**Kick-off: observation aircraft for fire and rescue services**

Fire and rescue services want to watch large areas for most of a day without an airfield. We will build them an unmanned, electric flying-wing aircraft with a daylight camera, 60 a year.

**Flight**
- Span 3.2 m, take-off mass 14 kg.
- Six hours in the air on one 43.2 V charge, to suit the services' chargers. 1,300 W in the climb.
- Good for 120 km/h and 4 g.
- The camera is steadied. It looks straight ahead with nothing in view, and at least 100 degrees away from that, downward and to both sides.

**Launch and landing**
- The services keep their catapult. It pushes at 10 g through two forks, 133 mm either side of the centreline. Each fork grips an upright neck 7 mm thick and 5 mm long under the aircraft, then runs off aft along a track 26 mm wide that must stay clear.
- There is no strip. The aircraft comes down in a forest clearing or on stubble and must fly again, camera included.
- If the main battery fails, it must still land under control.

**Handling**
- It travels in a van. No packed piece may be longer than 1.7 m.
- Two people put it together beside the catapult by hand, without tools.
- It works in rain, in full sun and at 30 °C.

**Money**
- Aim for a factory cost of 14,000 euros complete, with no more than 30,000 euros of tooling for the whole programme.

**Means**
We are a small airframe builder with machining, woodworking, composite, sheet-forming, paint and electronics benches. Our suppliers cast, mould, print, forge, cut and bend metal, wind springs, make rubber parts and treat surfaces. Catalogue motors, servos, bearings and radios are open to you.

Please come back with a layout, the load cases behind it and an honest list of what still has to be proved.

The designer's answer:

**1. Loads, from the catapult to the stubble**

At 14 kg the catapult's 10 g is 14 × 9.81 × 10 = 1,370 N, so I design each lug for 700 N. Flight gives 4 g. The landing will load the airframe hardest, so I choose the way down before the structure.

**2. Coming down without a strip**

A belly landing needs a clear run and drags the camera through stubble. A net is one more thing to carry. I choose a parachute with an airbag.
- A 7.5 m² canopy with a drag coefficient of 1.3 gives √(2 × 137 / (1.225 × 7.5 × 1.3)) = 4.8 m/s.
- A 30 l bag under the belly stops that in 150 mm: 4.8² / 0.3 = 77 m/s², or 8 g on average. I expect a peak of 12 g.
- I size for more: 20 g on the battery (4.9 × 9.81 × 20 = 960 N), 30 g on the overhung motor, and 300 N at 0.7 m on each wing panel, which is 210 N m at its joint.
- Opening at 7 g gives 960 N, so each front bridle leg is designed for 500 N.

A servo latch frees the door, and two springs lift the pack. The canopy pulls the airbag's rip cord. After a 3 s delay a 6 l/s blower fills the bag in 5 s. Those 8 s cost 38 m of height.

**3. Camera in front, propeller behind**

A belly turret sees all round, but it would hang where the airbag works. A tractor propeller would stand in the forward view. So the turret is the nose and the propeller pushes.

The turret rolls about the fuselage axis and tilts across it. A pan-and-tilt head would need a second fairing below the nose. Here the nose shell, 150 mm across, rolls with the ball, which tilts in a slot.
- Tilt runs from −20 to 115 degrees, roll through 340 degrees. For the landing the slot turns to within 10 degrees of straight up.
- Roll: 1 kg that is 2 mm out of balance at 4 g needs 0.08 N m. The motor gives 0.2.
- Tilt: 0.6 kg on the same terms needs 0.05 N m. The motor gives 0.1.
- Both motors drive directly, so there is no backlash. Sprung bearing pairs, 6805 and 6802, take out the play.
- Roll is limited, so the leads pass through a 9 mm bore without a slip ring.

**4. A wing that fits the van**

A one-piece wing breaks the 1.7 m limit, so two 1.3 m panels slide onto carbon tubes. The tube is 30 × 27 mm, with a section modulus of 912 mm³: 210,000 / 912 = 230 MPa at the joint. A 25 × 22 mm tube would see 340 MPa. The lock's 3.5 mm hole lies 17 mm outboard of the joint, in the tube's top, and can triple the stress there to over 600 MPa. The lay-up must be shown to bear that, or the wall thickened, before a proof load.

In the panel, the root rib runs on as an I-beam beside the sleeve and hands the moment to carbon spar caps, 12 × 2 mm. About 4 kN in 24 mm² is 170 MPa. In the centre, a milled 7075 carry-through joins both sleeves. Along the chord the tube alone places the panel. The incidence pin runs in a slot, so the two can't fight.

**5. Skins at 60 a year**

Moulded carbon sandwich would be lighter and stiffer, but its lay-up hours and moulds work against the cost aim. I draw polycarbonate over simple tools instead: 0.6 mm on the panels, 1.2 mm on the centre body. Thin sheet buckles, so slotted foam cores back the panels' skins. Over a 20 mm slot it holds 3.6 × 2,350 × (0.6 / 20)² = 7.6 MPa. I estimate 6.4 MPa from hot sun with 4 g. Slots in the outer nose core reach 35 mm, where a flat skin holds 2.5 MPa. What its curve adds must be worked out, or a foam web added there.

**6. Carrying the battery and the tail**

The battery, 82 × 216 × 131 mm, has its middle ahead of the balance point. Two plywood ribs under its tray pass the 960 N straight into the belly and the bag. Two plywood keels run from the bay's rear frame to the tail frame, because the parachute door leaves the fuselage open on top.

**7. Thrust, heat and blades**

The motor turns 190 rpm/V, which is 0.050 N m/A, so 1.4 N m takes 28 A. At 7,000 rpm that is 1,030 W at the shaft. The motor stands on a turned aluminium can that is also its heat sink. Phenolic washers keep the heat from the nylon tail frame. For 170 W of loss, 15 l/s of air warms by 170 / (0.015 × 1.2 × 1,005) = 9 K. The 16 inch blades fold for the van, and the controller parks the propeller level for the landing.

**8. Elevons**

At 120 km/h an elevon of 0.039 m² and 79 mm mean chord needs about 680 × 0.039 × 0.079 × 0.25 = 0.5 N m at full throw. The servo gives 0.5 N m steadily and 1.2 at peak. Arm and horn are both 32 mm, so the linkage works one to one. An aramid tape is the hinge.

**9. Power that outlives the main battery**

The pack feeds a fused power board through an arming plug. A 6.4 V backup takes over autopilot, elevons, latch and radio. Three autopilot lanes vote.
- Elevon leads cross the wing joints in floating blind-mate plugs.
- The motor controller's leads run low and aft, through sealed holes in the tail frame.
- One hose joins the pitot tube to the airspeed sensor. Hoses from two flush ports serve that sensor and the barometer.

**10. Making it**

- Skins: polycarbonate, drawn and routed.
- Battery bay's frames and walls, webs, keels, tray: birch plywood, laser-cut, with tabs that set walls and tray in the frames.
- Nose and tail frames, stub, root and tip ribs, covers, cover frames and turret shells: sintered PA12. It needs no tooling, and bosses and grooves cost nothing extra.
- Winglets and cores: routed foam.
- Turret axes, motor can, spinner: turned 6061. Yoke: milled 6061.
- Carry-through and propeller hub: milled 7075.
- Locks and lugs: turned stainless steel. Bridle anchors: laser-cut stainless steel.
- Bought: carbon tube and strip, motors, servos, bearings, blades, batteries, camera, radio, parachute, airbag.

**11. Putting it together**

1. Bond frames, carry-through, keels and belly ribs into the lower shell. Fit floor, ejector and latch.
2. Close with the upper shell and its cover frames.
3. Fit controller, motor, airbag, boards, parachute and door, then tail cone and batteries.
4. Build the turret on the bench, plug its two leads and bolt it on with four screws. Add the nose shell.
5. Build each panel on its lower skin and close it. Hang the elevon, then fit servo and pushrod. Propeller and spinner go on last.
6. In the field, slide on panels and winglets, turn four locks by hand, set the propeller level with its blades folded and push in the arming plug.

For service, the power board comes out through a belly hatch, and autopilot and radio lie under hatches in the wing stubs.

**12. Check against the brief**

- Span 3.2 m: met, 3.20 m over the winglets.
- 14 kg: missed. I estimate 14.3 kg with wiring. Before release the sintered covers, frames and ribs must lose 0.3 kg; where their walls can be thinner has to be worked out against the landing loads, and it may cost stiffness. The model still has these parts at their full weight.
- Six hours: to be tested. 43.2 × 35 = 1,512 Wh allows 252 W for everything with no reserve, which by my estimate asks a lift-to-drag ratio near 18. The pack must also hold 309 Wh/kg, near the top of the market. Drag has to be worked out before release; if it asks more power, the wing or the pack must change.
- 43.2 V and 1,300 W: met, 1,300 / 43.2 = 30 A, against 35 A for the motor and 60 A for the battery. Whether the services' chargers fit the pack has to be asked.
- 120 km/h and 4 g: elevon torque is met at the servo's peak rating, 0.5 N m of 1.2. Strength and flutter are to be tested.
- Camera view: met, 115 degrees and a clear view ahead. Steadiness is to be tested, and it is weakest straight ahead: there the roll axis lies along the line of sight, so neither axis can correct sideways. That misses the brief, so the camera also steadies the picture electronically, which costs its edges. How much sway this takes up at full zoom has to be tested, and until then the miss stands. If it is too little, the turret needs a third axis. Looking ahead, the autopilot will have to limit the zoom to what that test shows to be steady.
- Catapult: neck, 7 mm thick and 5 mm long, and spacing, 133 mm, met. The tracks are clear while the blades are folded, up or down. The turning propeller sweeps across them, so the motor may start only once the forks are behind it. The autopilot therefore locks the motor and holds the propeller level from the moment the arming plug goes in until it has felt the push end and the propeller has passed the forks; this interlock isn't in the model yet, and its delay has to be timed on the catapult, and costs a little speed. The 10 g push is to be tested.
- Landing and flying again: to be tested by drops.
- Landing on the backup: provided for, to be tested. But it feeds neither turret nor motor controller, so the slot can't turn up, nor the propeller be parked. Before release both need a stepped-up feed from it, and a stronger backup pack, as its present loads can already peak at 7.1 of its 7.5 A. Barometer, airspeed sensor and navigation receiver are single.
- Packed length: met, 1.5 m across a panel's corners.
- Rigging by hand: met. Changing the battery does need a hex key, as its cover has eight screws; that stays open until the services have answered whether they change it in the field. If they do, the cover needs catches that turn by hand.
- Rain, sun and 30 °C: gaskets, cores and cooling are provided, to be tested. I expect the motor at 90 °C after a three-minute climb.
- 60 a year: suits these processes, but our bench hours have to be worked out.
- Cost and tooling: not costed; both need quotes before release. Drawn skins, laser-cut plywood and sintered parts serve both aims.

One more risk is tail vibration. I expect it between 5,500 and 6,100 rpm, so the autopilot takes the throttle through that range without dwelling, and a ground test must confirm it.

design.py (build123d, millimetres) builds the pieces and their assembly, and ends with product, the parts list, where each made piece names the folder of its shop programs. Its other words: bodies: what moves as one, the first standing still; joins: how the copies of a body hold; joints: a tree, each at 0 in the pose drawn; stops: copies that meet at the end of a range; loops: pins that close a linkage; springs: their two ends; cables: drawn only; order: each copy with the way it comes from, and how far; show: about six seconds of the product at work; stands: false if it is held, hung or bolted down; yearly: how many are made in a year; spec: the ratings, loads, sizes and flows of such a product; drives: what moves each axis; tools: tool points with their payload; balances: it walks, flies, swims or balances. Part 1 of 5:

FILE: design.py
"""Flying-wing observation aircraft with a roll and tilt camera turret in the nose and a folding pusher propeller.

Airframe pieces share one origin: x across, y aft from the nose, z up from the wing's chord plane. Left is -x.
"""

import math
from bisect import bisect
from functools import cache

from build123d import *


DATUM = 185  # chord plane above the tips of the folded blades
GLUE, RIM = 0.1, 0.074  # bond line; each half shell ends so far from the chord plane
GAP = 0.6  # round every cover
PLY, FRAME = 3, 4
SKIN, SHELL = 0.6, 1.2
COVER, COAMING = 2.2, 3.8  # depth under the skin of a cover's inner face, and of the frame that it lies on
GASKET_GROOVE, GASKET_PROUD, GASKET_EDGES = 0.7, 0.3, (0.5, -2.3)  # the cover squeezes its gasket by 30%
DRAFT = 3
PRINT_LENGTH = 378  # the root ribs stop short of the trailing edge

# Wing sections: leading edge y, chord, thickness, camber, and the share of the chord at which the camber turns to reflex.
# The reflex grows toward the tip, which gives 3 degrees of washout
CENTRE_FOIL = (200, 500, 0.13, 0.15, 1.0)
ROOT_FOIL = (299, 430, 0.13, 0.15, 1.0)
TIP_FOIL = (806, 229, 0.13, 0.13, 0.5)
JOINT_X, PANEL, DIHEDRAL = 225, 1300, 2
ROOT_SEAM, TIP_SEAM = 2, 0.6
HINGE_AT, ELEVON_FROM, ELEVON_TO = 0.71, 770, 1264  # share of the chord, and the ends along the panel
HINGE_GAP, ELEVON_GAP, ELEVON_THROW = 1.2, 2.5, 25
ELEVON_NOSE, TAPE_W, TAPE_T = 11, 16, 0.3
SPAR_AT, WEB_AT = 0.21, 0.66  # shares of the chord
CAP_FROM, SPAR_FROM, SPAR_TO, WEB_FROM, CAP_W, CAP_T = 12, 197, 1262, 10, 12, 2
MIDDLE_RIB_X, RIB_END = 765, 0.93  # its place along the panel, and the share of the chord at which ribs and cores end
# Slotted cores of structural foam back both skins: over a slot of 20 the skin buckles at 8 MPa, and 40 K of sun with 4 g give 6.4
CORE_FROM, CORE_CLEAR, CORE_NOTCH, CORE_NOTCH_TO, CORE_ROOF, LEAD_GROOVE = 26, 0.4, 39, 208, 9, 12
CORE_WEB, CORE_CORNER, CORE_SOLID_NOSE, CORE_BARS = 3, 6.2, 0.05, (CORE_NOTCH_TO, 420, 630, 855, 1050)
CORE_SLOTS = {"nose": (1, 2, 2, 2, 1, 1), "main": (8, 7, 7, 6, 6, 5), "trailing": (5, 5, 4, 4)}  # side by side, in each bay between the bars
NOSE_TAPE_TO, NOSE_TAPE_T, SEAM_LAP = 0.04, 0.3, 10  # laps inside the seams of the half shells: a share of the chord in the panels, mm in the centre body
RIB_FLANGE, RIB_WEB, TIP_RIB_X = 8, 2, 1267
STUB_RIB_LIP, ROOT_RIB_LIP, TIP_RIB_LIP = 1.5, 2.2, 1.1  # thickness of the flanges
LINK_X, LINK_LENGTH, LINK_DROP, HORN, HORN_T = 900, 75, 12, 32, 2  # servo arm and horn are equal
SERVO_BAY, SERVO_BAY_AT, SERVO_LAND, SERVO_COVER_T = (46, 58), (-16, -84.5), 7, 1
GUARD_W, GUARD_T, GUARD_DEEP, GUARD_SIDE = 20, 2, 41, (-112, -94, -57)  # runners beside the servo's arm: their nose, toe and heel ahead of the hinge
SERVO_L, SERVO_T, SERVO_H, SERVO_SHAFT, SERVO_LUGS, SERVO_NECK = 35, 15, 30, 9.5, 43, 5  # 15 mm wing servo

JOINER_D, JOINER_BORE, SLEEVE_D, JOINER_Z = 30, 27, 32, 11  # roll-wrapped tube 30 x 27: 230 MPa at the seam in a landing
JOINER_FROM, JOINER_LENGTH, STUB_SLEEVE, PANEL_SLEEVE = 9, 430, (8, 230), (246, 446)  # along the joiner
CARRY_ARM, CARRY_SIZE, CARRY_BACK, CARRY_RELIEF = 55, 36, 325, (62, 11.5)  # the relief in its back: radius and depth
LOCK_X, LOCK_Z, SET_SCREW_X, TIP_LOCK_X, TIP_LOCK_Z = 242, 36, 133, 1285, 16.1
LOCK_HEAD_D, LOCK_HEAD_H, LOCK_THREAD, LOCK_DOG_D, LOCK_LENGTH, LOCK_BOSS_D = 13, 10, 6, 3, 13, 13
LOCK_COLLAR, LOCK_GRIP, LOCK_EYE_D, LOCK_EYE_Z = 2.5, 4, 3.5, 6.3
PIN_D, PIN_LENGTH, PIN_BEHIND, PIN_Z = 8, 40, 180, 7  # incidence pin
PLUG_D, PLUG_LENGTH, PLUG_BEHIND, PLUG_NOSE_D = 12, 18, 82, 7
JOINT_FLOAT = 1.2  # the joiner alone places the panel: pin and plug are free by so much each way along the chord
TIP_PIN_D, TIP_PIN_IN, TIP_PIN_Y, TIP_PIN_PITCH, TIP_PIN_Z, TIP_PIN_NECK = 6, 24, 836, 60, 1.2, 4.4
TIP_SHANK_D, TIP_PIN_OUT, TIP_HOLE_POINT = 10, 30, 3  # the pin's shank, bonded into a drilled hole in the winglet
TIP_GROOVE, TIP_STOP_D = 3.8, 11  # the pin's groove for the lock's dog, and the bosses on which the winglet stops
LUG_Z, LUG_BOSS_D = -21, 18  # catapult lugs
SET_DOG_D = 2.5
# The root rib runs on as an I-beam beside the sleeve, between both spar caps. A landing's 210 N m are 1.2 kN at each end of the joiner, 9 MPa of shear in the beam's web,
# and 4 kN in each cap: 170 MPa, and 1.5 MPa on its 2700 mm2 of bond. Places along the spar and ahead of it
BOX_END, BOX_WALL, BOX_FLANGE, BOX_FRONT, BOX_RIBS, BOX_RIB_T, BOX_FORK, BOX_FORK_T = 204, 1.5, 2, 36, (22, 95, 168, 194), 2, 36, 2.2
PITOT_X, PITOT_Z, PITOT_Y, PITOT_HOLE = -215, 5, 284, 7.1  # the probe draws out with its hose on
STATIC_Y, STATIC_Z, STATIC_HOLE, MANIFOLD_AT = 830, -16, 5.1, (-141, 6)  # a flush static port in each flank

# Fuselage rows: y, half width, height, depth, and how square the section is above and below
HULL = [(156, 66, 66, 66, 2, 2), (200, 65, 66, 75, 2.2, 2.3), (270, 65, 65, 90, 3, 3.1), (340, 66, 64, 96, 3.6, 3.8),
        (560, 68, 63, 96, 3.7, 3.8), (700, 70, 62, 86, 3.4, 3.4), (785, 69, 60, 75, 3.1, 3.1), (870, 62, 56, 63, 3, 2.8),
        (962, 56, 51, 52, 2.8, 2.5), (1005, 48, 46.5, 46, 2.4, 2.3), (1052, 41, 41, 41, 2, 2), (1114, 35, 35, 35, 2, 2)]
RING_Y, CONE_Y, TAIL_Y = HULL[0][0], HULL[-4][0], HULL[-1][0]
FILLET_X, FILLET_FROM, FILLET_TO = 104, 184, 709  # where the wing fillet leaves the stub, and its ends on the fuselage
FILLET_RISE, FILLET_DROP, FILLET_AFT = 1.3, 2.1, 15

# Covers in plan: the right half of each outline
DOOR_Y, DOOR_END = 562, 954
COVER_PLAN = [(41, 268), (41, 320), (88, 320), (88, 421), (57, 421), (57, 484), (54, 496), (54, DOOR_Y - GAP / 2)]
DOOR_PLAN = [(54, DOOR_Y + GAP / 2), (54, 790), (42, DOOR_END)]
SILL_DOWN_TO = (43, 38, 33)  # at the door's front, knee and rear
COVER_FRAME_END, COVER_GASKET_IN = 571, 1.2  # the cover's gasket lies so much further in than a hatch's
DOOR_WAY = [(49, COVER_FRAME_END), (40, 908), (38, 938.5)]  # the opening of the door's frame
DAM_END, GUTTER_FROM, GUTTER_T = 945, 948, 3  # under the slot behind the door a gutter leads the rain into the tail cone
SEAL_GROOVE, SEAL_PROUD, SEAL_EDGES, SEAL_BED = 2.5, 1, (-0.9, -3.7), 6  # the door squeezes its sponge seals by 30%, with 9 N in all
COVER_SCREWS = [(34, 275), (80, 329), (79, 413), (47.5, 554)]
HATCH_AT, HATCH_W, HATCH_L, HATCH_SCREW_IN = (151.5, 459), 113, 118, 7
CORNER, LAND, LAP = 4, 5, 6  # corner radius; width of the ledge, and of the frame's bond to the skin
BLISTER_Y, BLISTER_R, BLISTER_TAIL, BLISTER_H, BLISTER_HOLE = 191, 17.5, 252, 5.5, 26
FAIRING_FROM, FAIRING_TO, FAIRING_D = 872, 922, 8
INLET_FROM, INLET_TO, INLET_W = 967, 991, 21
# Two ram scoops under the tail cone give 15 l/s in the climb: with 170 W lost the motor reaches 90 C in three minutes at 30 C, and its mount's flange 50 C.
# Their angle from the top; then y, half width and height at the mouth and at the tail
SCOOP_TURN, SCOOP = 142, ((984, 22, 23), (1046, 15, 2))
# Under the canopy a blower fills an airbag of 30 l, 560 x 260 x 220, which cradles belly and stubs. It vents at 12 kPa, so the skins see no more, and stops 4.8 m/s in 150 mm at 12 g.
# The airframe is sized for 20 g on the battery, 30 g on the overhung motor, and 210 N m at each wing's seam as the panels swing down.
# Rows of the packed bag: depth under the chord plane, front, rear, half width
AIRBAG, AIRBAG_TOP = [(76, 378, 696, 53), (98, 384, 692, 50), (108, 392, 684, 45), (112, 402, 674, 38)], -82
BLOWER, BLOWER_Y, BLOWER_Z, BLOWER_HOLES, BLOWER_WAY = (40, 40, 20), 650, -81, 32, 36  # it stands on a pad over a hole in the belly
RIP_CORD_AT, RIP_CORD_D, RIP_GUIDE_D, RIP_GUIDE_LENGTH = (21, 682, -80), 1.5, 4.5, 12  # the pack's rip cord comes up through the belly in a guide, under the parachute
BELLY_HATCH_Y, BELLY_HATCH, BELLY_RIB_X, CROSS_RIB_T, CROSS_RIB_TOP = 772, (92, 146), 16, 2.5, -66

# Inside the centre body
MID_FRAME_Y, BAY_FRAME_Y, FRAME_TOP, TAIL_FRAME_TOP = CARRY_BACK + GLUE, 566, 33, 35
REAR_CAPS = (-7, 16)  # heights of two carbon strips on the bay frame, which is the stubs' rear spar: 140 MPa in a landing
TRAY_Z, TRAY_W, TAB_W = -80, 88, 56
WALL_X, WALL_FOOT, WALL_TABS = 53.5, -58, ((-47, 14), (-40, 24))  # the tabs' middle and height, front and rear
# Two keels run from the bay frame to the tail frame, and make a closed cell of each flank: 11 MPa in a landing
KEEL_ENDS, KEEL_LIP, KEEL_LAP = ((WALL_X, BAY_FRAME_Y + FRAME + GLUE), (42, CONE_Y - 3 - GLUE)), 2, 5  # x and y; the lip that each edge is bonded to, and its height
KEEL_INSETS, KEEL_WINDOWS = {1: 6.2, -1: 4.5}, ((599, -22, 30, 36), (735, -43, 30, 16))  # upper and lower edge under the skin; ways for the leads
FISH_T, FISH_BEND, FISH_TOP, FISH_NECK, FISH_LAP = 1.5, 6, FRAME_TOP - 0.5, 10, (60, 30)  # a fishplate takes each keel's pull, 0.6 kN, across the bay frame to the bay wall
BRIDLE_WAY = 6  # between the cover's frame and the door's, the front legs cross into the parachute's bay
BATTERY, BATTERY_Y, STRAPS, STRAP_W, STRAP_T = (82, 216, 131), 444, (385, 505), 20, 1.2
BACKUP, BACKUP_Y, BACKUP_Z = (70, 19, 38), 375, 2
BACKUP_PLUG, BACKUP_PLUG_AT = (10, 5, 6), 22  # an XT30 plug in the pack's top, under the front cover, and so far behind the pack's middle
BATTERY_PLAY, STOP_LENGTH, STOP_H, STOP_Z, DOCK_W, DOCK_H, DOCK_BLADES = 0.3, 76, 6, 26, 56, 42, 10
PAD_T, PAD_H, PAD_Z, GUIDES, GUIDE_PLAY, GUIDE_TOP = 10, 32, -19, (402.5, 532), 1, 14
FLOOR_Z, FLOOR_W, FLOOR_END, FLOOR_SCREW = -33, 78, 943, (25, 935)
STRINGER_FROM, STRINGER_TO, STRINGER_H, POST_WASHER = 572, 928, 13, 1
POSTS, POST_D, POST_LENGTH, SPRING_D, SPRING_WIRE, SPRING_FITTED, SPRING_FREE = (612, 918), 6, 50, 20, 1.2, 14, 55
EJECTOR_W, EJECTOR_T, CHUTE_FROM, CHUTE_TO = 72, 3, 626, 904
EJECTOR_RIB_X, EJECTOR_RIB_LENGTH, EJECTOR_FLOAT = 14, 320, 1.5
DOOR_AXIS_Y, DOOR_AXIS_Z, DOOR_SWING, DOOR_LUG_W, DOOR_NOTCH = 952, 45.5, 117, 16, 27
DOOR_FLOAT, DOOR_EYE_Y, DOOR_SHIFT = 1.5, 914, 7  # room behind the pin in the door's open forks; the eye for its lanyard; it goes in so far aft of its place
LATCH_Y, LATCH_Z, LATCH_TURN = 580, 44, 90
DOOR_RIB_T, DOOR_RIB = 1.8, ((590, 56), (630, 30), (880, 24), (908, 39))
PUSHERS, PUSHER_D, PUSH_Z, CHUTE_CLEAR = (618, 925), 8, 39, 2  # the springs bear on the door only at its catch and beside its hinge, and the pack lies clear of it
# The bridle's front legs start ahead of the balance point, and lie in open troughs beside the cover, outside its gasket; a third leg at the tail frame levels the aircraft
ANCHOR_Y, ANCHOR_Z, ANCHOR_PITCH, ANCHOR_EYE, ANCHOR_T, ANCHOR_WASHER = 505, 20, 40, 19, 2, 0.8
BRIDLE_D, BRIDLE_PIN_D, BRIDLE_PIN_LENGTH, TROUGH_W, TROUGH_FROM, TROUGH_WALL, TROUGH_BRIM = 2, 4, 10, 3, 497, 1.5, 42.5
REAR_ANCHOR_Y, REAR_ANCHOR_Z, REAR_ANCHOR_EYE = 949, -8, 14
AVIONICS, AVIONICS_HOLES, AVIONICS_Z, DAMPER = (74, 84), (64, 74), -7, 8
SINK_Z, SINK_T, FINS, FIN_T, FIN_GAP, FIN_LENGTH, FIN_H, SINK_OPENING = -11, 2.5, 5, 1.5, 5.2, 58, 24, (32, 64)
FORK_TRACK, FORK_CLEAR = 26, 4.5  # the catapult's forks run off aft from the lugs: fins and arming plug stand clear of their tracks
FINS_ASIDE = SET_SCREW_X + FORK_TRACK / 2 + FORK_CLEAR + (FINS * (FIN_T + FIN_GAP) - FIN_GAP) / 2 - HATCH_AT[0]
POWER, POWER_HOLES, POWER_GAP, POWER_PINS, POWER_PIN_D = (70, 110), (60, 100), 5, (10.9, 82), 3.8  # the pins are those of two XT90 plugs
ARMING_AT, ARMING_D, ANTENNA_AT, ANTENNA = (-110, 600), 22, (500, 8.5), (1, 12, 40)
DRAIN_Y, DRAIN_D, LIMBER, CONE_WALL = 360, 5, (10, 3), 1.5  # water runs forward to the drain by a notch in each rib and frame
BOARD_T, TAIL_LEAD_AT, TAIL_LEAD_D = 1.6, (29, 4), 9
# Sockets on the boards: x, y and the angle toward which each opens
AUTOPILOT_SOCKETS = {"harness": (0, 37.8, 90), "latch": (-19.5, 38, 90), "radio": (33, 23, 0), "right servo": (33, 10, 0), "navigation": (33, -6, 0),
                     "left servo": (-33, -14, 180), "pitot": (-16, -34, 180), "barometer": (-2.1, -31.3, 0)}
BAROMETER_BARB, BARB_FOOT = (1.4, 3.2), 4  # the barb from the sensor's middle; the barbs of both sensors start so far above the board, and are 4 long or more
POWER_SOCKETS = {"plus in": (-POWER_PINS[0] / 2, -66, -90), "minus in": (POWER_PINS[0] / 2, -66, -90), "plus out": (-POWER_PINS[0] / 2, 66, 90), "minus out": (POWER_PINS[0] / 2, 66, 90),
                 "harness": (30.8, -33, 0), "backup": (19, -50.8, -90), "radio": (-31, -30, 180), "turret": (-30.8, 36, 180), "throttle": (31, 36, 0)}
AXIS_SOCKETS = {"in": (-6.3, -19.2, 180), "on": (7.9, -19.2, 180), "motor": (21, 8, 90), "encoder": (-21, 7.5, 270), "daylight": (-8, 20.5, 180), "thermal": (8.5, 20.5, 180)}  # these open upward

# Winglet: a short run, a wide bend and a straight blade, in one piece. Rows: distance along them, leading edge y, trailing edge y, thickness, camber
WINGLET_RUN, WINGLET_BEND, WINGLET_TURN, WINGLET_EDGE = 16.5, 50, 87, 0.5
WINGLET = [(0, TIP_FOIL[0], sum(TIP_FOIL[:2]), *TIP_FOIL[2:4]), (48, 824, 1046, 0.125, 0.06), (92, 856, 1070, 0.1, 0), (200, 956, 1130, 0.088, 0), (396, 1137, 1238, 0.08, 0)]
WINGLET_BEVEL = 0.08  # the trailing edge's face stands upright on the router
WINGLET_TIP = [(402, 1144, 1241, 0.072, 0), (406, 1156, 1243, 0.06, 0), (414, 1236, 1248, 0.06, 0)]  # it is raked up to the trailing edge

# Nose shell: y and radius; its slot points SLOT_TURN from straight down
NOSE = [(2, 33), (8, 45), (18, 56), (33, 66), (54, 73), (84, 75), (112, 74.5), (136, 71), (155, 65.5)]
NOSE_WALL, NOSE_SEAT_R, SLOT_W, SLOT_END, SLOT_TURN, CHEEK = 2, 63.5, 66, 140, 50, 64
NOSE_SCREW_Y, NOSE_SCREW_R, NOSE_SCREWS = 131, 71.3, (90, 150, 210, 270)  # angles from the slot
ROLL_RANGE, TILT_RANGE = 340, (-20, 115)

# Turret, about the ball's centre: x along the tilt axis, -y the line of sight
BALL_Y, BALL_R, BALL_WALL, BALL_FLAT, BALL_SPLIT, BALL_FRONT, BALL_MOUTH = 79, 58, 2.5, 47, -36, -50, 36
BEZEL_D, BEZEL_WALL, BEZEL_H, FACE_D, FACE_SCREW_D, FACE_PLAY = 59, 1.7, 10, 89, 81, 0.5
LENS_Y, LENS_D, LENS_RING_D, WINDOW_T = -56, 33, 40, 1.5
CAMERA_PLATE_Y, CAMERA_PLATE_T, CAMERA_PLATE_D, CAMERA_PLATE_W, CAMERA_POSTS = 20, 4, 70, 50, (22, 57)
CAMERA, CAMERA_LENS_D, CAMERA_SCREWS = (31, 41, 48), 29, [(0, -12), (0, 12)]
AXIS_BOARD, AXIS_HOLES, AXIS_MIDDLE, AXIS_BOARD_GAP = (50, 48), 35, 7, 5
MOTOR_D, MOTOR_GAP_D, ROTOR_BORE, ROLL_STACK, TILT_STACK, ENCODER_T = 43, 27, 13, 14, 8, 6  # frameless motors and ring encoders
RUNNING_GAP, TILT_SPRING, ROLL_SPRING = 1, 1, 2  # between turning and fixed faces; fitted heights of the wave springs that preload the bearings
ROLL_BEARING, TILT_BEARING = (25, 28.8, 37, 7), (15, 17.9, 24, 5)  # 6805 and 6802: bore, inner ring, outside, width
HUB_D, HUB_FLANGE_D, HUB_FLANGE_T, HUB_LENGTH, HUB_SEAT, HUB_SCREW_D = 46, 63, 2, 18, 10, 55
ARM_X, ARM_T, ARM_R, ARM_STEP, ARM_SCREW_PITCH, ARM_SLOT = 50, 5, 17, 1, 20, (25, 53, 16)
TRUNNION_D, TRUNNION_FLANGE_D, TRUNNION_FLANGE_T, TRUNNION_LENGTH, TRUNNION_SCREW_D, LEAD_BORE = 17.5, 31, 2.5, 25, 24.5, 9
YOKE_Y, YOKE_T, YOKE_PILOT_D, YOKE_SCREW_D, DISH_SCREW_X, YOKE_SLOT = 142, 8, 16, 32, 33, 24
SHAFT_FLANGE_D, SHAFT_FLANGE_T, SHAFT_SHOULDER_D, SHAFT_THREAD_D = 40, 5, 28, 20
HOUSING_Y, HOUSING_D, HOUSING_LENGTH, HOUSING_LIP_D, SPACER, STATOR_AT, NUT_D, NUT_T = 160, 56, 52, 34, 8, 31, 28.5, 6
HOUSING_WAIST_D, HOUSING_COLLAR = 47, 12
BUSH_LENGTH, SHAFT_BUSH, BUNDLE_D, VIDEO_D, VIDEO_ASIDE = 8, 7, 2.5, 1.1, 2.4
TURRET_RING_D, TURRET_RING_T, TURRET_PCD, TURRET_RECESS, STOP_R = 124, 4, 114, 1, 41
TURRET_BOLT_TURN = 22  # four M4, so far to each side of the tilt axis: there a driver passes the ball and the yoke's arms
TURRET_WINDOW_D, TURRET_WINDOW_PCD, TURRET_WINDOW_TURNS = 20, 96, (0, 62, 90, 118)

# Propulsion; for the landing the controller parks the propeller level, so that neither blade stands under the belly
# The mount is a turned can, over 600 Hz with the motor on it. The tail's main modes lie near 25, 57, 96 and 193 Hz; the throttle passes 5500 to 6100 rpm without dwelling
MOUNT_D, MOUNT_WALL, MOUNT_LENGTH, MOUNT_FACE_T, MOTOR_PCD = 75, 1.5, 88, 4, 30  # motor face: four M4 on a 30 mm circle
MOUNT_FLANGE_D, MOUNT_FLATS, MOUNT_FLANGE_T, MOUNT_PITCH = 96, (86, 80), 4, (68, 52)
MOUNT_WINDOW_D, MOUNT_WINDOWS_AT, MOUNT_VENT_D, MOUNT_VENTS, MOUNT_HOLE_D = 25, (32, 62), 10, 12, 14
BREAK_T, MOUNT_BUSH_D, MOUNT_BUSH_LENGTH, MOUNT_HAT_D, MOUNT_HAT_T = 2, 8, 12.5, 11, 1.5  # the screws clamp a phenolic washer on a bush, and no nylon
HUB_PARK = 90
DRIVE_D, DRIVE_LENGTH, DRIVE_SHAFT_D, DRIVE_PIN_X = 50, 64, 8, 8.5
PROP_R, PIVOT_R, PIVOT_D, ROOT_T, ROOT_R, SHANK = 203, 18, 3, 6, 7, 20  # 16 inch folding blades: 6 mm root, 3 mm pivot parallel to the shaft
BLADE_FOLD, BLADE_WASHER = 90, 0.5  # each folds so far either way; a wave spring keeps it where it is put, and the spin straightens it
PROP_HUB_D, PROP_HUB_W, PROP_HUB_T = 28, 15, 13
SPINNER_D, SPINNER_NECK_D, SPINNER_CONE, SPINNER_LENGTH = 26, 14, 17, 27
ESC, ESC_HOLES, ESC_Z, BRACKET_T = (32, 70, 16), (22, 56), 4, 1.5  # it hangs under its bracket, with its fins toward the scoops


# ---------------------------------------------------------------- surfaces

UP = (Align.CENTER, Align.CENTER, Align.MIN)
CUT, KEEP = Mode.SUBTRACT, Mode.INTERSECT
UPPER, LOWER = 1, -1


def sin(degrees):
    return math.sin(math.radians(degrees))


def cos(degrees):
    return math.cos(math.radians(degrees))


def tan(degrees):
    return math.tan(math.radians(degrees))


def steps(start, end, count):
    return [start + (end - start) * k / count for k in range(count + 1)]


def row_at(rows, at):
    """The row between the given ones, on curves that never overshoot them."""
    rates = [[(v - u) / (b[0] - a[0]) for u, v in zip(a, b)] for a, b in zip(rows, rows[1:])]
    slopes = [rates[0], *([2 * p * q / (p + q) if p * q > 0 else 0 for p, q in zip(a, b)] for a, b in zip(rates, rates[1:])), rates[-1]]
    k = min(max(bisect([r[0] for r in rows], at) - 1, 0), len(rows) - 2)
    h = rows[k + 1][0] - rows[k][0]
    t = (at - rows[k][0]) / h
    return [(1 + 2 * t) * (1 - t) ** 2 * a + t * (1 - t) ** 2 * h * p + t * t * (3 - 2 * t) * b + t * t * (t - 1) * h * q
            for a, b, p, q in zip(rows[k], rows[k + 1], slopes[k], slopes[k + 1])][1:]


def foil(section, u, face, edge):
    """y and z on a wing section: NACA four-digit thickness on a reflexed camber line. u runs from 0 to 1 as the root of the chord's share."""
    lead, chord, thick, camber, reflex = section
    s = u * u
    half = 5 * thick * (0.2969 * u - 0.126 * s - 0.3516 * s ** 2 + 0.2843 * s ** 3 - 0.1036 * s ** 4)
    return lead + chord * s, chord * (camber * s * (1 - s) * (1 - s / reflex) + face * half) + face * edge * s


def panel_at(x, u, face):
    root, tip = Vector(0, *foil(ROOT_FOIL, u, face, SKIN + 0.3)), Vector(PANEL, *foil(TIP_FOIL, u, face, SKIN + 0.3))
    return root + (tip - root) * (x / PANEL)


def stub_at(x, u, face):
    centre, root = Vector(0, *foil(CENTRE_FOIL, u, face, SHELL + 0.3)), Vector(JOINT_X, *foil(ROOT_FOIL, u, face, SHELL + 0.3))
    return centre + (root - centre) * (x / JOINT_X)


def hull_at(y, u, face):
    """A point of the fuselage: u runs from its right side over the top or the belly to its left."""
    half, top, bottom, *square = row_at(HULL, y)
    high, n = (top, square[0]) if face == UPPER else (bottom, square[1])
    c, s = cos(180 * u), sin(180 * u)
    r = (abs(c) ** n + abs(s) ** n) ** (-1 / n)
    return Vector((half - tan(DRAFT) * min(n - 2, 1) * high * s * r) * c * r, y, face * high * s * r)


def hull_side(y, z):
    """The fuselage's half width at a height."""
    half, top, bottom, *square = row_at(HULL, y)
    high, n = (top, square[0]) if z > 0 else (bottom, square[1])
    return (half - tan(DRAFT) * min(n - 2, 1) * abs(z)) * (1 - abs(z / high) ** n) ** (1 / n)


def fillet_at(t, u, face):
    """The wing fillet: a parabola from the stub (t = 0) to just under the fuselage's skin (t = 1)."""
    s, foot = u * u, stub_at(HULL[0][1], u, face)
    y = FILLET_FROM + (FILLET_TO - FILLET_FROM) * s
    z = foot.Z * (FILLET_RISE if face == UPPER else FILLET_DROP) + (face == UPPER) * FILLET_AFT * 10 * s ** 3 * (1 - s)
    slope = hull_side(y, z - 0.5) - hull_side(y, z + 0.5)
    corner = stub_at(hull_side(y, z) + slope * (z - foot.Z) + 1, u, face)
    return stub_at(FILLET_X, u, face) * (1 - t) ** 2 + corner * (2 * t * (1 - t)) + Vector(hull_side(y, z) - 1.2 * math.hypot(1, slope), y, z) * t * t


def normal_at(surface, at, u, face):
    """Points out of the surface."""
    along = surface(at + 1e-3, u, face) - surface(at - 1e-3, u, face)
    across = surface(at, u + 1e-4, face) - surface(at, u - 1e-4, face)
    return along.normalized().cross(across.normalized()).normalized() * (-face if surface is fillet_at else face)


def under(surface, at, u, face, inset, thick=0.0):
    """The point inset under a surface, within the plane of its section; a plate of that thickness clears it at both faces."""
    point, normal = surface(at, u, face), normal_at(surface, at, u, face)
    if surface is fillet_at:
        return point - normal * inset
    square = Vector(0, 1, 0) if surface is hull_at else Vector(1, 0, 0)
    lean = normal.dot(square)
    return point - (normal - square * lean) * ((inset + abs(lean) * thick / 2) / (1 - lean * lean))


def spline(points):
    return Edge.make_spline(points, parameters=list(range(len(points))))


def wing_loop(upper, lower, rounded=0.0):
    """A closed section from its two faces, each from the leading edge aft; the trailing edge is square, or rounded so far beyond them."""
    tail = spline([upper[-1], (upper[-1] + lower[-1]) / 2 + Vector(0, rounded), lower[-1]]) if rounded else Edge.make_line(upper[-1], lower[-1])
    return Wire([spline(upper), tail, spline([upper[0], *lower[1:]])])


def cut_loop(upper, lower):
    """A section that is cut off square at both ends."""
    return Wire([spline(upper), Edge.make_line(upper[-1], lower[-1]), spline(lower), Edge.make_line(lower[0], upper[0])])


def wing_points(surface, at, inset=0.0, thick=0.0, start=0.0, end=1.0):
    return [[under(surface, at, u, face, inset, thick) for u in steps(math.sqrt(start), math.sqrt(end), 16)] for face in (UPPER, LOWER)]


def hull_loop(y, inset=0.0, thick=0.0):
    upper, lower = ([under(hull_at, y, u, face, inset, thick) for u in steps(0, 1, 18)] for face in (UPPER, LOWER))
    upper[0], upper[-1] = (Vector(p.X, y, 0) for p in (upper[0], upper[-1]))
    return Wire([spline(upper), spline([upper[0], *lower[1:-1], upper[-1]])])


def chained(*runs):
    """One solid from lofts that follow each other, each starting on the section where the last one ends."""
    faces = [face for run in runs for face in Shell.make_loft(run, ruled=len(run) == 2).faces()]
    solid = Solid(Shell(Face.sew_faces([Face(runs[0][0]), Face(runs[-1][-1]), *faces])[0]))
    return solid if solid.volume > 0 else Solid(solid.wrapped.Reversed())


@cache
def hull(inset=0.0):
    """The fuselage, or the room that lies inset under its skin; it runs a little past both ends."""
    return Solid.make_loft([hull_loop(y, inset) for y in steps(RING_Y - 6, TAIL_Y + 6, 27)])


@cache
def stub(inset=0.0):
    """The right wing stub with its fillet, or the room inside it; it runs a little past the joint."""
    end, rounded = 1 - (SHELL + 9 * max(inset - SHELL, 0)) / ROOT_FOIL[1], 0 if inset else SHELL + 0.2
    rings = [wing_points(fillet_at, t, inset, end=end) for t in steps(0, 1, 6)]
    loops = [wing_loop(*ring, rounded) for ring in rings]
    rib = wing_loop(*wing_points(stub_at, JOINT_X + 5, inset, end=end), rounded)
    buried = wing_loop(*([Vector(20, p.Y, p.Z) for p in side] for side in rings[-1]), rounded)
    return chained([rib, loops[0]], loops, [loops[-1], buried])


@cache
def centre_body(inset=0.0):
    """Fuselage and both stubs as one solid, or the room inside."""
    return hull(inset).fuse(stub(inset), stub(inset).mirror(Plane.YZ)).solid()


@cache
def panel(inset=0.0):
    """The right wing panel in its own frame, or the room inside it; it runs a little past both ends."""
    short, rounded = SKIN + 16 * max(inset - SKIN, 0), 0 if inset else SKIN
    ends = ((-5, ROOT_FOIL), (PANEL + 5, TIP_FOIL))
    return Solid.make_loft([wing_loop(*wing_points(panel_at, x, inset, end=1 - short / section[1]), rounded) for x, section in ends], ruled=True)


def winglet_plane(along):
    """Square to the right winglet, so far from the joint: its x points aft, its y out of the upper face."""
    turn = min(math.degrees(max(along - WINGLET_RUN, 0) / WINGLET_BEND), WINGLET_TURN)
    way, beyond = Vector(cos(turn), 0, sin(turn)), along - WINGLET_RUN - WINGLET_BEND * math.radians(turn)
    return Plane(Vector(WINGLET_RUN + WINGLET_BEND * sin(turn), 0, WINGLET_BEND * (1 - cos(turn))) + way * beyond, (0, 1, 0), way)


def winglet_at(along, u, face, row=None):
    lead, trail, thick, camber = row or row_at(WINGLET, along)
    edge = WINGLET_EDGE + (SKIN + 0.3 - WINGLET_EDGE) * camber / TIP_FOIL[3]
    return winglet_plane(along).from_local_coords(foil((lead, trail - lead - face * WINGLET_BEVEL, thick, camber, TIP_FOIL[4]), u, face, edge))


def winglet_loop(along, *row):
    return wing_loop(*([winglet_at(along, u, face, row) for u in steps(0, 1, 16)] for face in (UPPER, LOWER)))


@cache
def winglet_body():
    skin = [winglet_loop(along) for along in steps(0, WINGLET[-1][0], 33)]
    tip = [skin[-1], *(winglet_loop(*row) for row in WINGLET_TIP)]
    return chained(skin, *zip(tip, tip[1:]))


# ---------------------------------------------------------------- frames and common features

RIGHT, LEFT = 1, -1
SIDES = (RIGHT, LEFT)
AFT = Rot(-90, 0, 0)  # turns a piece's z aft
FORE = Rot(90, 0, 0)
OUT = Rot(0, 90, 0)
DOWN = Rot(180, 0, 0)


def facing(origin, way):
    """A place whose z points that way."""
    way = Vector(way).normalized()
    across = Vector(0, 0, 1).cross(way) if abs(way.Z) < 0.6 else Vector(0, 1, 0).cross(way)
    return Plane(origin, across, way).location


def sided(place, side):
    """The same place on that side, for a mirrored piece or one that is symmetric about its own x = 0."""
    if side == RIGHT:
        return place
    p = Plane(place)
    return Plane((-p.origin.X, p.origin.Y, p.origin.Z), (p.x_dir.X, -p.x_dir.Y, -p.x_dir.Z), (-p.z_dir.X, p.z_dir.Y, p.z_dir.Z)).location


def both(*places):
    return [sided(place, side) for side in SIDES for place in places]


def grid(across, along):
    return [Pos(i * across / 2, j * along / 2) for i in (1, -1) for j in (-1, 1)]


def ring_of(diameter, count, start=0):
    return [Rot(0, 0, start + 360 * k / count) * Pos(diameter / 2, 0) for k in range(count)]


def chord_line(x, share, face=UPPER, inset=0.0):
    return under(panel_at, x, math.sqrt(share), face, inset)


def web_frame(share):
    """Stands a plate along a line of the panel: its x runs outboard from the root, its y points up."""
    root, tip = chord_line(0, share), chord_line(PANEL, share)
    way = Vector(PANEL, tip.Y - root.Y, 0).normalized()
    return Plane((0, root.Y, 0), way, way.cross(Vector(0, 0, 1))).location


SWEEP = math.degrees(math.atan2(chord_line(PANEL, SPAR_AT).Y - chord_line(0, SPAR_AT).Y, PANEL))
JOINER_Y = chord_line(0, SPAR_AT).Y - (SLEEVE_D / 2 + PLY / 2 + 2 * GLUE) / cos(SWEEP) - JOINT_X * tan(SWEEP)
SEAM_ALONG = (JOINT_X - ROOT_SEAM / 2) / cos(SWEEP)
HINGE_ENDS = [chord_line(x, HINGE_AT, UPPER, SKIN + TAPE_T / 2) for x in (0, PANEL)]
HINGE_WAY = (HINGE_ENDS[1] - HINGE_ENDS[0]).normalized()

AIR = Pos(0, 0, DATUM)
PANEL_AT = Pos(JOINT_X, 0, 0) * Rot(0, -DIHEDRAL, 0)
JOINER_AT = facing((0, JOINER_Y, JOINER_Z), (cos(SWEEP), sin(SWEEP), 0))
PIN_AT, PLUG_AT = (Pos(0, behind, PIN_Z - JOINER_Z) * JOINER_AT * Pos(0, 0, SEAM_ALONG) for behind in (PIN_BEHIND, PLUG_BEHIND))
LOCK_AT = Pos(LOCK_X, JOINER_Y + LOCK_X * tan(SWEEP), LOCK_Z)
SADDLE_AT = Pos(SET_SCREW_X, JOINER_Y + SET_SCREW_X * tan(SWEEP), 0)
TIP_LOCK_AT = Pos(TIP_LOCK_X, TIP_PIN_Y, TIP_LOCK_Z)
TIP_PINS = [Pos(PANEL, TIP_PIN_Y + k * TIP_PIN_PITCH, TIP_PIN_Z) * OUT * Rot(0, 0, 90) for k in (0, 1)]
LINK_AT = Plane(HINGE_ENDS[0] + HINGE_WAY * (LINK_X / HINGE_WAY.X), HINGE_WAY, HINGE_WAY.cross(Vector(-HINGE_WAY.Y, HINGE_WAY.X, 0))).location
LINK_PLAN = Pos(LINK_AT.position.X, LINK_AT.position.Y) * Rot(0, 0, math.degrees(math.atan2(HINGE_WAY.Y, HINGE_WAY.X)))
SERVO_AT = LINK_AT * Pos(0, -LINK_LENGTH, -LINK_DROP)
SERVO_SCREWS = [Pos(-SERVO_NECK - SERVO_H / 2, -SERVO_SHAFT + k * SERVO_LUGS / 2, 0) for k in (-1, 1)]
LATCH_AT = Plane((0, LATCH_Y, LATCH_Z), (0, 0, 1), (0, -1, 0)).location
DOOR_AXIS = Pos(0, DOOR_AXIS_Y, DOOR_AXIS_Z) * OUT
ROLL_AT = Pos(0, BALL_Y, 0) * Rot(0, -SLOT_TURN, 0)
HOUSING_AT = Pos(0, HOUSING_Y, 0) * AFT
SHAFT_AT = ROLL_AT * Pos(0, YOKE_Y + YOKE_T - BALL_Y, 0) * AFT
MOTOR_Y = CONE_Y + BREAK_T + MOUNT_LENGTH
MOTOR_AT = Pos(0, MOTOR_Y, 0) * AFT
ROTOR_PARKED = MOTOR_AT * Rot(0, 0, HUB_PARK)
PROP_AT = ROTOR_PARKED * Pos(0, 0, DRIVE_LENGTH)
PIVOTS = [PROP_AT * Rot(0, 0, turn) * Pos(0, PIVOT_R, PROP_HUB_T / 2) for turn in (180, 0)]


def block(x0, x1, y0, y1, z0, z1):
    return Solid.make_box(x1 - x0, y1 - y0, z1 - z0, Plane((x0, y0, z0)))


def barrel(place, diameter, start, end):
    """A cylinder along the place's z."""
    return Solid.make_cylinder(diameter / 2, end - start, Plane(place * Pos(0, 0, start)))


def bore(places, diameter, start, end):
    add([barrel(place, diameter, start, end) for place in places], mode=CUT)


def boss(places, diameter, start, end):
    add([barrel(place, diameter, start, end) for place in places])


def lead_in(places, diameter, size=0.5):
    """Chamfers the mouth of a bore that goes down from each place."""
    add([Solid.make_cone(diameter / 2 - 0.1, diameter / 2 + size, size + 0.1, Plane(place * Pos(0, 0, -size - 0.1))) for place in places], mode=CUT)


def countersink(places, thread, depth, above=0.0):
    """For an ISO 10642 screw whose head ends at each place; in a curved skin the cone runs on above it."""
    hole, head = CLEARANCE[thread] / 2, 1.12 * thread
    with BuildPart(mode=Mode.PRIVATE) as cutter:
        turned([(0, -depth), (hole, -depth), (hole, hole - head), (head + above, above), (head + above, 3), (0, 3)])
    add([cutter.part.moved(place) for place in places], mode=CUT)


def tapped(places, thread, length):
    """Blind threads that go down from each place, with the drill's run-out."""
    core, deep = thread - PITCH[thread], length + 3 * PITCH[thread]
    bore(places, thread, -length, 0)
    bore(places, core, -deep, 0)
    add([Solid.make_cone(core / 2, 0, 0.3 * core, Plane(place * Pos(0, 0, -deep) * DOWN)) for place in places], mode=CUT)


def turned(profile):
    """Revolves (radius, z) points about z."""
    with BuildSketch(Plane.XZ) as half:
        Polygon(*profile, align=None)
    revolve(half.sketch, Axis.Z)


def prism(sketch, low=-150, high=150):
    return [Solid.extrude(Pos(0, 0, low) * face, (0, 0, high - low)) for face in sketch.faces()]


def plan(half, grow=0.0, radius=CORNER):
    """A symmetric outline from its right half, with round corners."""
    with BuildSketch() as sketch:
        Polygon(*half, *((-x, y) for x, y in reversed(half)), align=None)
        if grow:
            offset(amount=grow, kind=Kind.INTERSECTION)
        fillet(sketch.vertices(), radius)
    return sketch.sketch


def panel_plan(place, width, length, grow=0.0):
    with BuildSketch() as sketch:
        with Locations(place):
            RectangleRounded(width + 2 * grow, length + 2 * grow, min(max(CORNER + grow, 2), CORNER + 1))
    return sketch.sketch


def on_skin(body, point, way=(0, 0, -1), sunk=0.0):
    """The place where a line from outside meets a body, its z along the surface's normal."""
    hit, normal = body.find_intersection_points(Axis(Vector(point) - Vector(way) * 200, way))[0]
    normal = normal if normal.dot(Vector(way)) < 0 else -normal
    return facing(hit - normal * sunk, normal)


def mirrored(piece):
    with BuildPart() as other:
        mirror(piece, Plane.YZ)
    return other.part


# ---------------------------------------------------------------- standard parts

PITCH = {2.5: 0.45, 3: 0.5, 4: 0.7, 5: 0.8, 8: 1.25}
CLEARANCE, COARSE = {2.5: 2.9, 3: 3.4, 4: 4.5, 5: 5.5}, {2.5: 3.1}


def hex_socket(top, across, depth):
    with BuildSketch(Plane.XY.offset(top)) as socket:
        RegularPolygon(across / 2, 6, major_radius=False)
    extrude(socket.sketch, -depth, mode=CUT)


@cache
def cap_screw(d, length):
    head = {2.5: 4.5, 3: 5.5, 4: 7}[d]
    with BuildPart() as screw:
        turned([(0, -length), (0.38 * d, -length), (d / 2, 0.12 * d - length), (d / 2, 0), (head / 2, 0), (head / 2, 0.9 * d), (head / 2 - 0.1 * d, d), (0, d)])
        hex_socket(d, d - 0.5 if d < 4 else 3, 0.55 * d)
    return screw.part


@cache
def button_screw(d, length):
    r, h = 0.95 * d, 0.55 * d
    with BuildPart() as screw:
        turned([(0, -length), (0.38 * d, -length), (d / 2, 0.12 * d - length), (d / 2, 0), (r, 0), (r, 0.15 * h), (0.9 * r, 0.4 * h), (0.42 * r, h), (0, h)])
        hex_socket(h, 0.62 * d, 0.6 * h)
    return screw.part


@cache
def sunk_screw(d, length):
    with BuildPart() as screw:
        turned([(0, -length), (0.4 * d, -length), (d / 2, 0.1 * d - length), (d / 2, -0.62 * d), (1.12 * d, 0), (0, 0)])
        hex_socket(0, 0.65 * d, 0.44 * d)
    return screw.part


@cache
def dog_screw(d, length):
    """An ISO 4028 set screw; the length is that of its thread."""
    with BuildPart() as screw:
        turned([(0, -length - d / 2), (SET_DOG_D / 2, -length - d / 2), (SET_DOG_D / 2, -length), (0.42 * d, -length), (d / 2, 0.1 * d - length), (d / 2, 0), (0, 0)])
        hex_socket(0, d / 2, d / 2)
    return screw.part


@cache
def tapping_screw(d, length):
    with BuildPart() as screw:
        turned([(0, -length), (0.1 * d, -length), (d / 2, 0.8 * d - length), (d / 2, 0), (0.95 * d, 0), (0.95 * d, 0.48 * d), (0.64 * d, 0.83 * d), (0, 0.83 * d)])
        hex_socket(0.83 * d, 0.6 * d, 0.44 * d)
    return screw.part


@cache
def lock_nut(d):
    across, flats, high = {2.5: (5, 2, 2.75), 3: (5.5, 2.4, 4), 4: (7, 3.2, 5)}[d]
    with BuildPart() as nut:
        with BuildSketch():
            RegularPolygon(across / 2, 6, major_radius=False)
        extrude(amount=flats)
        turned([(0, flats), (0.47 * across, flats), (0.4 * across, high), (0, high)])
        Hole(d / 2)
    return nut.part


@cache
def plain_nut(d):
    across, high = {2.5: (5, 2), 5: (8, 4.7)}[d]
    with BuildPart() as nut:
        with BuildSketch():
            RegularPolygon(across / 2, 6, major_radius=False)
        extrude(amount=high)
        Hole(d / 2)
    return nut.part


@cache
def tube(outside, inside, start, end):
    """Inserts, washers, spacers and bearing rings."""
    with BuildPart() as ring:
        turned([(inside / 2, start), (outside / 2, start), (outside / 2, end), (inside / 2, end)])
    return ring.part


@cache
def dowel(d, length):
    with BuildPart() as pin:
        Cylinder(d / 2, length, align=UP)
        chamfer(pin.edges().filter_by(GeomType.CIRCLE), 0.1 * d)
    return pin.part


def insert(d, length):
    return tube(d + 1, d, -length, 0)


def inner_ring(bearing):
    return tube(bearing[1], bearing[0], 0, bearing[3])


def outer_ring(bearing):
    return tube(bearing[2], bearing[1] + 0.5, 0, bearing[3])


# ---------------------------------------------------------------- centre body

STUB_END = JOINT_X - ROOT_SEAM
HATCH_PLACE, BELLY_HATCH_PLACE = Pos(*HATCH_AT), Pos(0, BELLY_HATCH_Y)
BACK, BELLY = (5, 150), (-150, -25)  # the heights between which covers lie
PITOT_AT = Pos(PITOT_X, PITOT_Y, PITOT_Z) * AFT
TROUGH_X = COVER_PLAN[-1][0] + GAP + TROUGH_W / 2

OPENING = [*((x + GAP, y + GAP * k) for (x, y), k in zip(COVER_PLAN, (-1, -1, -1, 1, 1))), (TROUGH_X + TROUGH_W / 2, COVER_FRAME_END + BRIDLE_WAY),
           (DOOR_PLAN[0][0] + GAP, COVER_FRAME_END + BRIDLE_WAY + 8), (DOOR_PLAN[1][0] + GAP, DOOR_PLAN[1][1]), (DOOR_PLAN[2][0] + GAP, DOOR_END), (DOOR_PLAN[2][0] + GAP + 1, CONE_Y + 12)]


def holes_plan(*holes):
    with BuildSketch() as sketch:
        for place, diameter in holes:
            with Locations(place):
                Circle(diameter / 2)
    return sketch.sketch


def upper_shell_cuts():
    hatches = [panel_plan(place, HATCH_W, HATCH_L, GAP) for place in both(HATCH_PLACE)]
    return [holes_plan((Pos(0, BLISTER_Y), BLISTER_HOLE), *((place, 4.5) for place in both(SADDLE_AT))), *hatches, plan(OPENING)]


def lower_shell_cuts():
    return [holes_plan((Pos(*ARMING_AT), ARMING_D + 0.4), *((place, LUG_BOSS_D + 0.6) for place in both(SADDLE_AT)), (Pos(0, DRAIN_Y), DRAIN_D), (Pos(0, BLOWER_Y), BLOWER_WAY),
                       (Pos(*RIP_CORD_AT[:2]), RIP_GUIDE_D + 0.5)),
            panel_plan(BELLY_HATCH_PLACE, *BELLY_HATCH, GAP), panel_plan(HATCH_PLACE * Pos(FINS_ASIDE, 0), *SINK_OPENING)]


@cache
def static_ports():
    return both(on_skin(hull(), (0, STATIC_Y, STATIC_Z), (-1, 0, 0)))


@cache
def centre_skin():
    return (centre_body() & block(-STUB_END, STUB_END, RING_Y, CONE_Y, -150, 150)) - centre_body(SHELL)


def make_upper_shell():
    with BuildPart() as shell:
        add(centre_skin())
        split(bisect_by=Plane.XY.offset(RIM), keep=Keep.TOP)
        add([solid for cut in upper_shell_cuts() for solid in prism(cut)], mode=CUT)
        bore([PITOT_AT], PITOT_HOLE, 0, 30)
    return shell.part


def make_lower_shell():
    with BuildPart() as shell:
        add(centre_skin())
        split(bisect_by=Plane.XY.offset(-RIM), keep=Keep.BOTTOM)
        add([solid for cut in lower_shell_cuts() for solid in prism(cut)], mode=CUT)
        bore(static_ports(), STATIC_HOLE, -4, 1)
    return shell.part


def seam_strip(body, x, front, back):
    """Glass tape, laid wet in the lower shell: it stands above the rim, and laps the seam."""
    with BuildPart() as strip:
        add(block(0, x, front, back, -SEAM_LAP, SEAM_LAP))
        add(body(SHELL + GLUE), mode=KEEP)
        add(body(SHELL + GLUE + NOSE_TAPE_T), mode=CUT)
    return strip.part


@cache
def make_right_front_strip():
    return seam_strip(centre_body, -PITOT_X - 6, RING_Y + 18, ROOT_FOIL[0] + 12)


def make_left_front_strip():
    return mirrored(make_right_front_strip())


@cache
def make_right_rear_strip():
    return seam_strip(hull, 80, FILLET_TO + 8, CONE_Y - 16)


def make_left_rear_strip():
    return mirrored(make_right_rear_strip())


@cache
def cover_screws():
    return both(*(on_skin(centre_body(), (x, y, 0), sunk=0.1) for x, y in COVER_SCREWS))


@cache
def hatch_screws():
    return [on_skin(stub(), (HATCH_PLACE * p).position, sunk=0.1) for p in grid(HATCH_W - 2 * HATCH_SCREW_IN, HATCH_L - 2 * HATCH_SCREW_IN)]


INSERT_DEEP = COVER + 0.4  # a cover's insert lies so far under its screw's head


def lid(body, outline, screws, span=BACK):
    """A flush cover, cut from the skin."""
    add(prism(outline, *span))
    add(body(0.0), mode=KEEP)
    add(body(COVER), mode=CUT)
    if screws:
        countersink(screws, 3, 4, 1)


def coaming(body, outside, opening, screws, span=BACK):
    """A frame bonded under the skin round an opening, with a ledge for the cover and a boss for each screw."""
    add(prism(outside, *span))
    add(body(SHELL + GLUE), mode=KEEP)
    add(body(COAMING), mode=CUT)
    add(prism(opening), mode=CUT)
    if screws:
        boss(screws, 9, -INSERT_DEEP - 5.5, -COVER + 0.5)


def ledge(body, outline, span=BACK):
    """Sinks the part of a coaming that lies in the skin's opening by the cover's thickness."""
    add([solid - body(COVER) for solid in prism(outline, *span)], mode=CUT)


def gasket_band(body, outline, span=BACK, grow=0.0):
    """What lies above the floor of a gasket's groove; outline gives the cover's plan, grown by so much."""
    outer, inner = (prism(outline(edge + k * grow), *span)[0] for edge, k in zip(GASKET_EDGES, (1, -1)))
    return (outer - inner) - body(COVER + GASKET_GROOVE)


def gasket(body, outline, span=BACK):
    add(gasket_band(body, outline, span))
    add(body(COVER - GASKET_PROUD), mode=KEEP)


def cover_plan(grow):
    return plan(COVER_PLAN, grow - COVER_GASKET_IN)


def hatch_plan(grow):
    return panel_plan(HATCH_PLACE, HATCH_W, HATCH_L, grow)


def belly_hatch_plan(grow):
    return panel_plan(BELLY_HATCH_PLACE, *BELLY_HATCH, grow)


def seal_band(front, back, grow=0.0):
    """What lies above the floor of the door seal's groove, between two stations."""
    (x0, knee), (x1, end) = DOOR_PLAN[1:]
    outline = [*DOOR_PLAN[:2], (x1 + (x0 - x1) * (end - DAM_END) / (end - knee), DAM_END)]
    outer, inner = (prism(plan(outline, edge + k * grow), *BACK)[0] for edge, k in zip(SEAL_EDGES, (1, -1)))
    return ((outer - inner) & block(-80, 80, front, back, *BACK)) - hull(COVER + SEAL_GROOVE)


def door_seal(front, back):
    with BuildPart() as seal:
        add(seal_band(front, back))
        add(hull(COVER - SEAL_PROUD), mode=KEEP)
    return seal.part


def make_front_door_seal():
    return door_seal(DOOR_Y, COVER_FRAME_END)


def make_door_seal():  # along both sides and across the dam
    return door_seal(COVER_FRAME_END + BRIDLE_WAY, DAM_END)


KEEL_WAY = (Vector(*KEEL_ENDS[1]) - Vector(*KEEL_ENDS[0])).normalized()


def keel_x(y):
    return KEEL_ENDS[0][0] + (y - KEEL_ENDS[0][1]) * KEEL_WAY.X / KEEL_WAY.Y


def keel_at(side):
    """Stands a keel: its x points aft and counts as y does, its y points up."""
    way_aft = Vector(side * KEEL_WAY.X, KEEL_WAY.Y)
    return Plane(Vector(side * KEEL_ENDS[0][0], KEEL_ENDS[0][1]) - way_aft * KEEL_ENDS[0][1], way_aft, way_aft.cross(Vector(0, 0, 1))).location


@cache
def keel_edge(face):
    """The corners of a keel's upper or lower edge, from the front."""
    def corner(y):
        points = [under(hull_at, y, u, face, KEEL_INSETS[face]) for u in steps(0.05, 0.5, 180)]
        return y, min(points, key=lambda p: abs(p.X - keel_x(y) - PLY / 2)).Z
    return [corner(y) for y in steps(KEEL_ENDS[0][1], KEEL_ENDS[1][1], 8)]


def keel_slab(inboard, outboard, face=None, toward=0.0):
    """A slab beside the right keel's middle plane: the keel's outline, or all that lies beyond one edge once that is moved toward the middle."""
    edge = [(y, z - face * toward) for y, z in keel_edge(face)] if face else [(y, z + k * toward) for k in SIDES for y, z in keel_edge(k)[::k]]
    corners = [*edge, (edge[-1][0], face * 120), (edge[0][0], face * 120)] if face else edge
    return Solid.extrude(Face(Wire.make_polygon([(y, z, inboard) for y, z in corners])), (0, 0, outboard - inboard)).moved(keel_at(RIGHT))


def keel_rails(face, front, back):
    """Between the skin and each keel's edge: a land for the edge, and a lip on its inner face."""
    half = PLY / 2 + GLUE
    rail = keel_slab(-half - KEEL_LIP, half + 1, face, KEEL_LAP) - keel_slab(-half, half + 2, toward=GLUE)
    rail = rail & block(0, 80, front, back, -120, 120) & hull(SHELL + GLUE)
    return [rail, rail.mirror(Plane.YZ)]


def make_keel():  # its top is notched for the bridle
    with BuildPart() as keel:
        with BuildSketch():
            Polygon(*keel_edge(LOWER), *keel_edge(UPPER)[::-1], align=None)
            slots((COVER_FRAME_END, FRAME_TOP + 20, 2 * BRIDLE_WAY, 40))
            windows(*KEEL_WINDOWS)
        extrude(amount=PLY / 2, both=True)
    return keel.part


KEEL_TURN = math.degrees(math.atan2(-KEEL_WAY.X, KEEL_WAY.Y))


def fishplate_outline():
    """x aft and y up: two forks for the anchor's bolts, a neck above the rear caps, and a lap on the keel."""
    front, foot, neck, end = ANCHOR_Y - ANCHOR_PITCH / 2 - 8, ANCHOR_Z - 6, FISH_TOP - FISH_NECK, KEEL_ENDS[0][1] + FISH_LAP[0]
    with BuildSketch() as outline:
        Polygon((front, FISH_TOP), (front, foot), (2 * ANCHOR_Y - front, foot), (BAY_FRAME_Y - 8, neck), (KEEL_ENDS[0][1] + 4, neck),
                (KEEL_ENDS[0][1] + 18, FISH_TOP - FISH_LAP[1]), (end, FISH_TOP - FISH_LAP[1]), (end, FISH_TOP), align=None)
        fillet(outline.vertices(), 3)
        with Locations(*(Pos(ANCHOR_Y, foot) * p for p in ANCHOR_BOLTS)):
            SlotCenterToCenter(2 * (ANCHOR_Z - foot), CLEARANCE[4], rotation=90, mode=CUT)
    return outline.sketch


@cache
def make_right_fishplate():  # bent to lie on the outer faces of wall and keel
    knee = Vector(WALL_X + PLY / 2 + GLUE, KEEL_ENDS[0][1])
    with BuildPart() as fishplate:
        with BuildSketch():
            with BuildLine():
                FilletPolyline(knee - Vector(0, 100), knee, knee + KEEL_WAY * 100, radius=FISH_BEND)
                offset(amount=FISH_T, side=Side.RIGHT, kind=Kind.ARC)
            make_face()
        extrude(amount=FRAME_TOP)
        extrude(rib_at(WALL_X) * fishplate_outline(), 10, both=True, mode=Mode.INTERSECT)
    return fishplate.part


def make_left_fishplate():
    return mirrored(make_right_fishplate())


def make_front_cover():
    with BuildPart() as cover:
        lid(centre_body, plan(COVER_PLAN), cover_screws())
    return cover.part


BRIDLE_PINS = both(Pos(WALL_X - PLY / 2 - ANCHOR_T, ANCHOR_Y, ANCHOR_Z + ANCHOR_EYE) * OUT)  # their z points outboard from the anchor's inner face
BRIDLE_INSERTS = [pin * Pos(0, 0, BRIDLE_PIN_LENGTH + 4) for pin in BRIDLE_PINS]


def make_cover_frame():
    outside = [*((x + k, y + j) for (x, y), k, j in zip(COVER_PLAN, (LAP, LAP, 3, 3, LAP), (-LAP, -LAP, -LAP, LAP, LAP))), (COVER_PLAN[4][0] + LAP, COVER_FRAME_END)]
    inner, outer, sole = WALL_X - PLY / 2 + GLUE, TROUGH_X + TROUGH_W / 2, FRAME_TOP + GLUE
    with BuildPart() as frame:
        coaming(centre_body, plan(outside), plan(COVER_PLAN, -LAND, 6), cover_screws())
        add((block(-inner - 1, inner + 1, DOOR_Y - 0.5, COVER_FRAME_END, *BACK) & hull(COVER + 1)) - hull(SEAL_BED))
        for side, seat in zip(SIDES, BRIDLE_INSERTS):  # a foot on the bay frame, and the bridle's trough on the bay wall, which drains behind the frame
            add(block(*sorted((side * 42, side * (inner + 1))), BAY_FRAME_Y, BAY_FRAME_Y + FRAME, sole, 70) & hull(COVER + 0.6))
            trough = block(*sorted((side * inner, side * (outer + TROUGH_WALL))), TROUGH_FROM - 4, COVER_FRAME_END, sole, 70)
            add(trough.fuse(block(*sorted((side * outer, seat.position.X)), ANCHOR_Y - 6, ANCHOR_Y + 6, sole, 70)) & centre_body(SHELL + GLUE + 0.2))
        ledge(centre_body, plan(OPENING, 0.2))
        add([block(side * TROUGH_X - TROUGH_W / 2, side * TROUGH_X + TROUGH_W / 2, TROUGH_FROM, COVER_FRAME_END + 1, sole + TROUGH_WALL, 70) for side in SIDES], mode=CUT)
        add([block(*sorted((side * (outer - 0.1), side * 80)), ANCHOR_Y + 15, COVER_FRAME_END + 1, TROUGH_BRIM, 70) for side in SIDES], mode=CUT)
        add([gasket_band(centre_body, cover_plan, grow=GLUE), seal_band(DOOR_Y, COVER_FRAME_END + 1, GLUE)], mode=CUT)
        bore(BRIDLE_PINS, BRIDLE_PIN_D + 0.1, 0, BRIDLE_PIN_LENGTH)
        bore(BRIDLE_INSERTS, 4, -4, 6)
        bore(cover_screws(), 4, -INSERT_DEEP - 6, 0)
    return frame.part


@cache
def make_right_hatch():
    with BuildPart() as hatch:
        lid(stub, panel_plan(HATCH_PLACE, HATCH_W, HATCH_L), hatch_screws())
    return hatch.part


def make_left_hatch():
    return mirrored(make_right_hatch())


@cache
def make_right_hatch_frame():
    with BuildPart() as frame:
        coaming(stub, panel_plan(HATCH_PLACE * Pos(1.5, 0), HATCH_W - 3, HATCH_L, LAP), panel_plan(HATCH_PLACE, HATCH_W, HATCH_L, -LAND), hatch_screws())
        ledge(stub, hatch_plan(GAP + 0.2))
        add(gasket_band(stub, hatch_plan, grow=GLUE), mode=CUT)
        bore(hatch_screws(), 4, -INSERT_DEEP - 6, 0)
    return frame.part


def make_left_hatch_frame():
    return mirrored(make_right_hatch_frame())


def make_cover_gasket():
    with BuildPart() as bead:
        gasket(centre_body, cover_plan)
    return bead.part


@cache
def make_right_hatch_gasket():
    with BuildPart() as bead:
        gasket(stub, hatch_plan)
    return bead.part


def make_left_hatch_gasket():
    return mirrored(make_right_hatch_gasket())
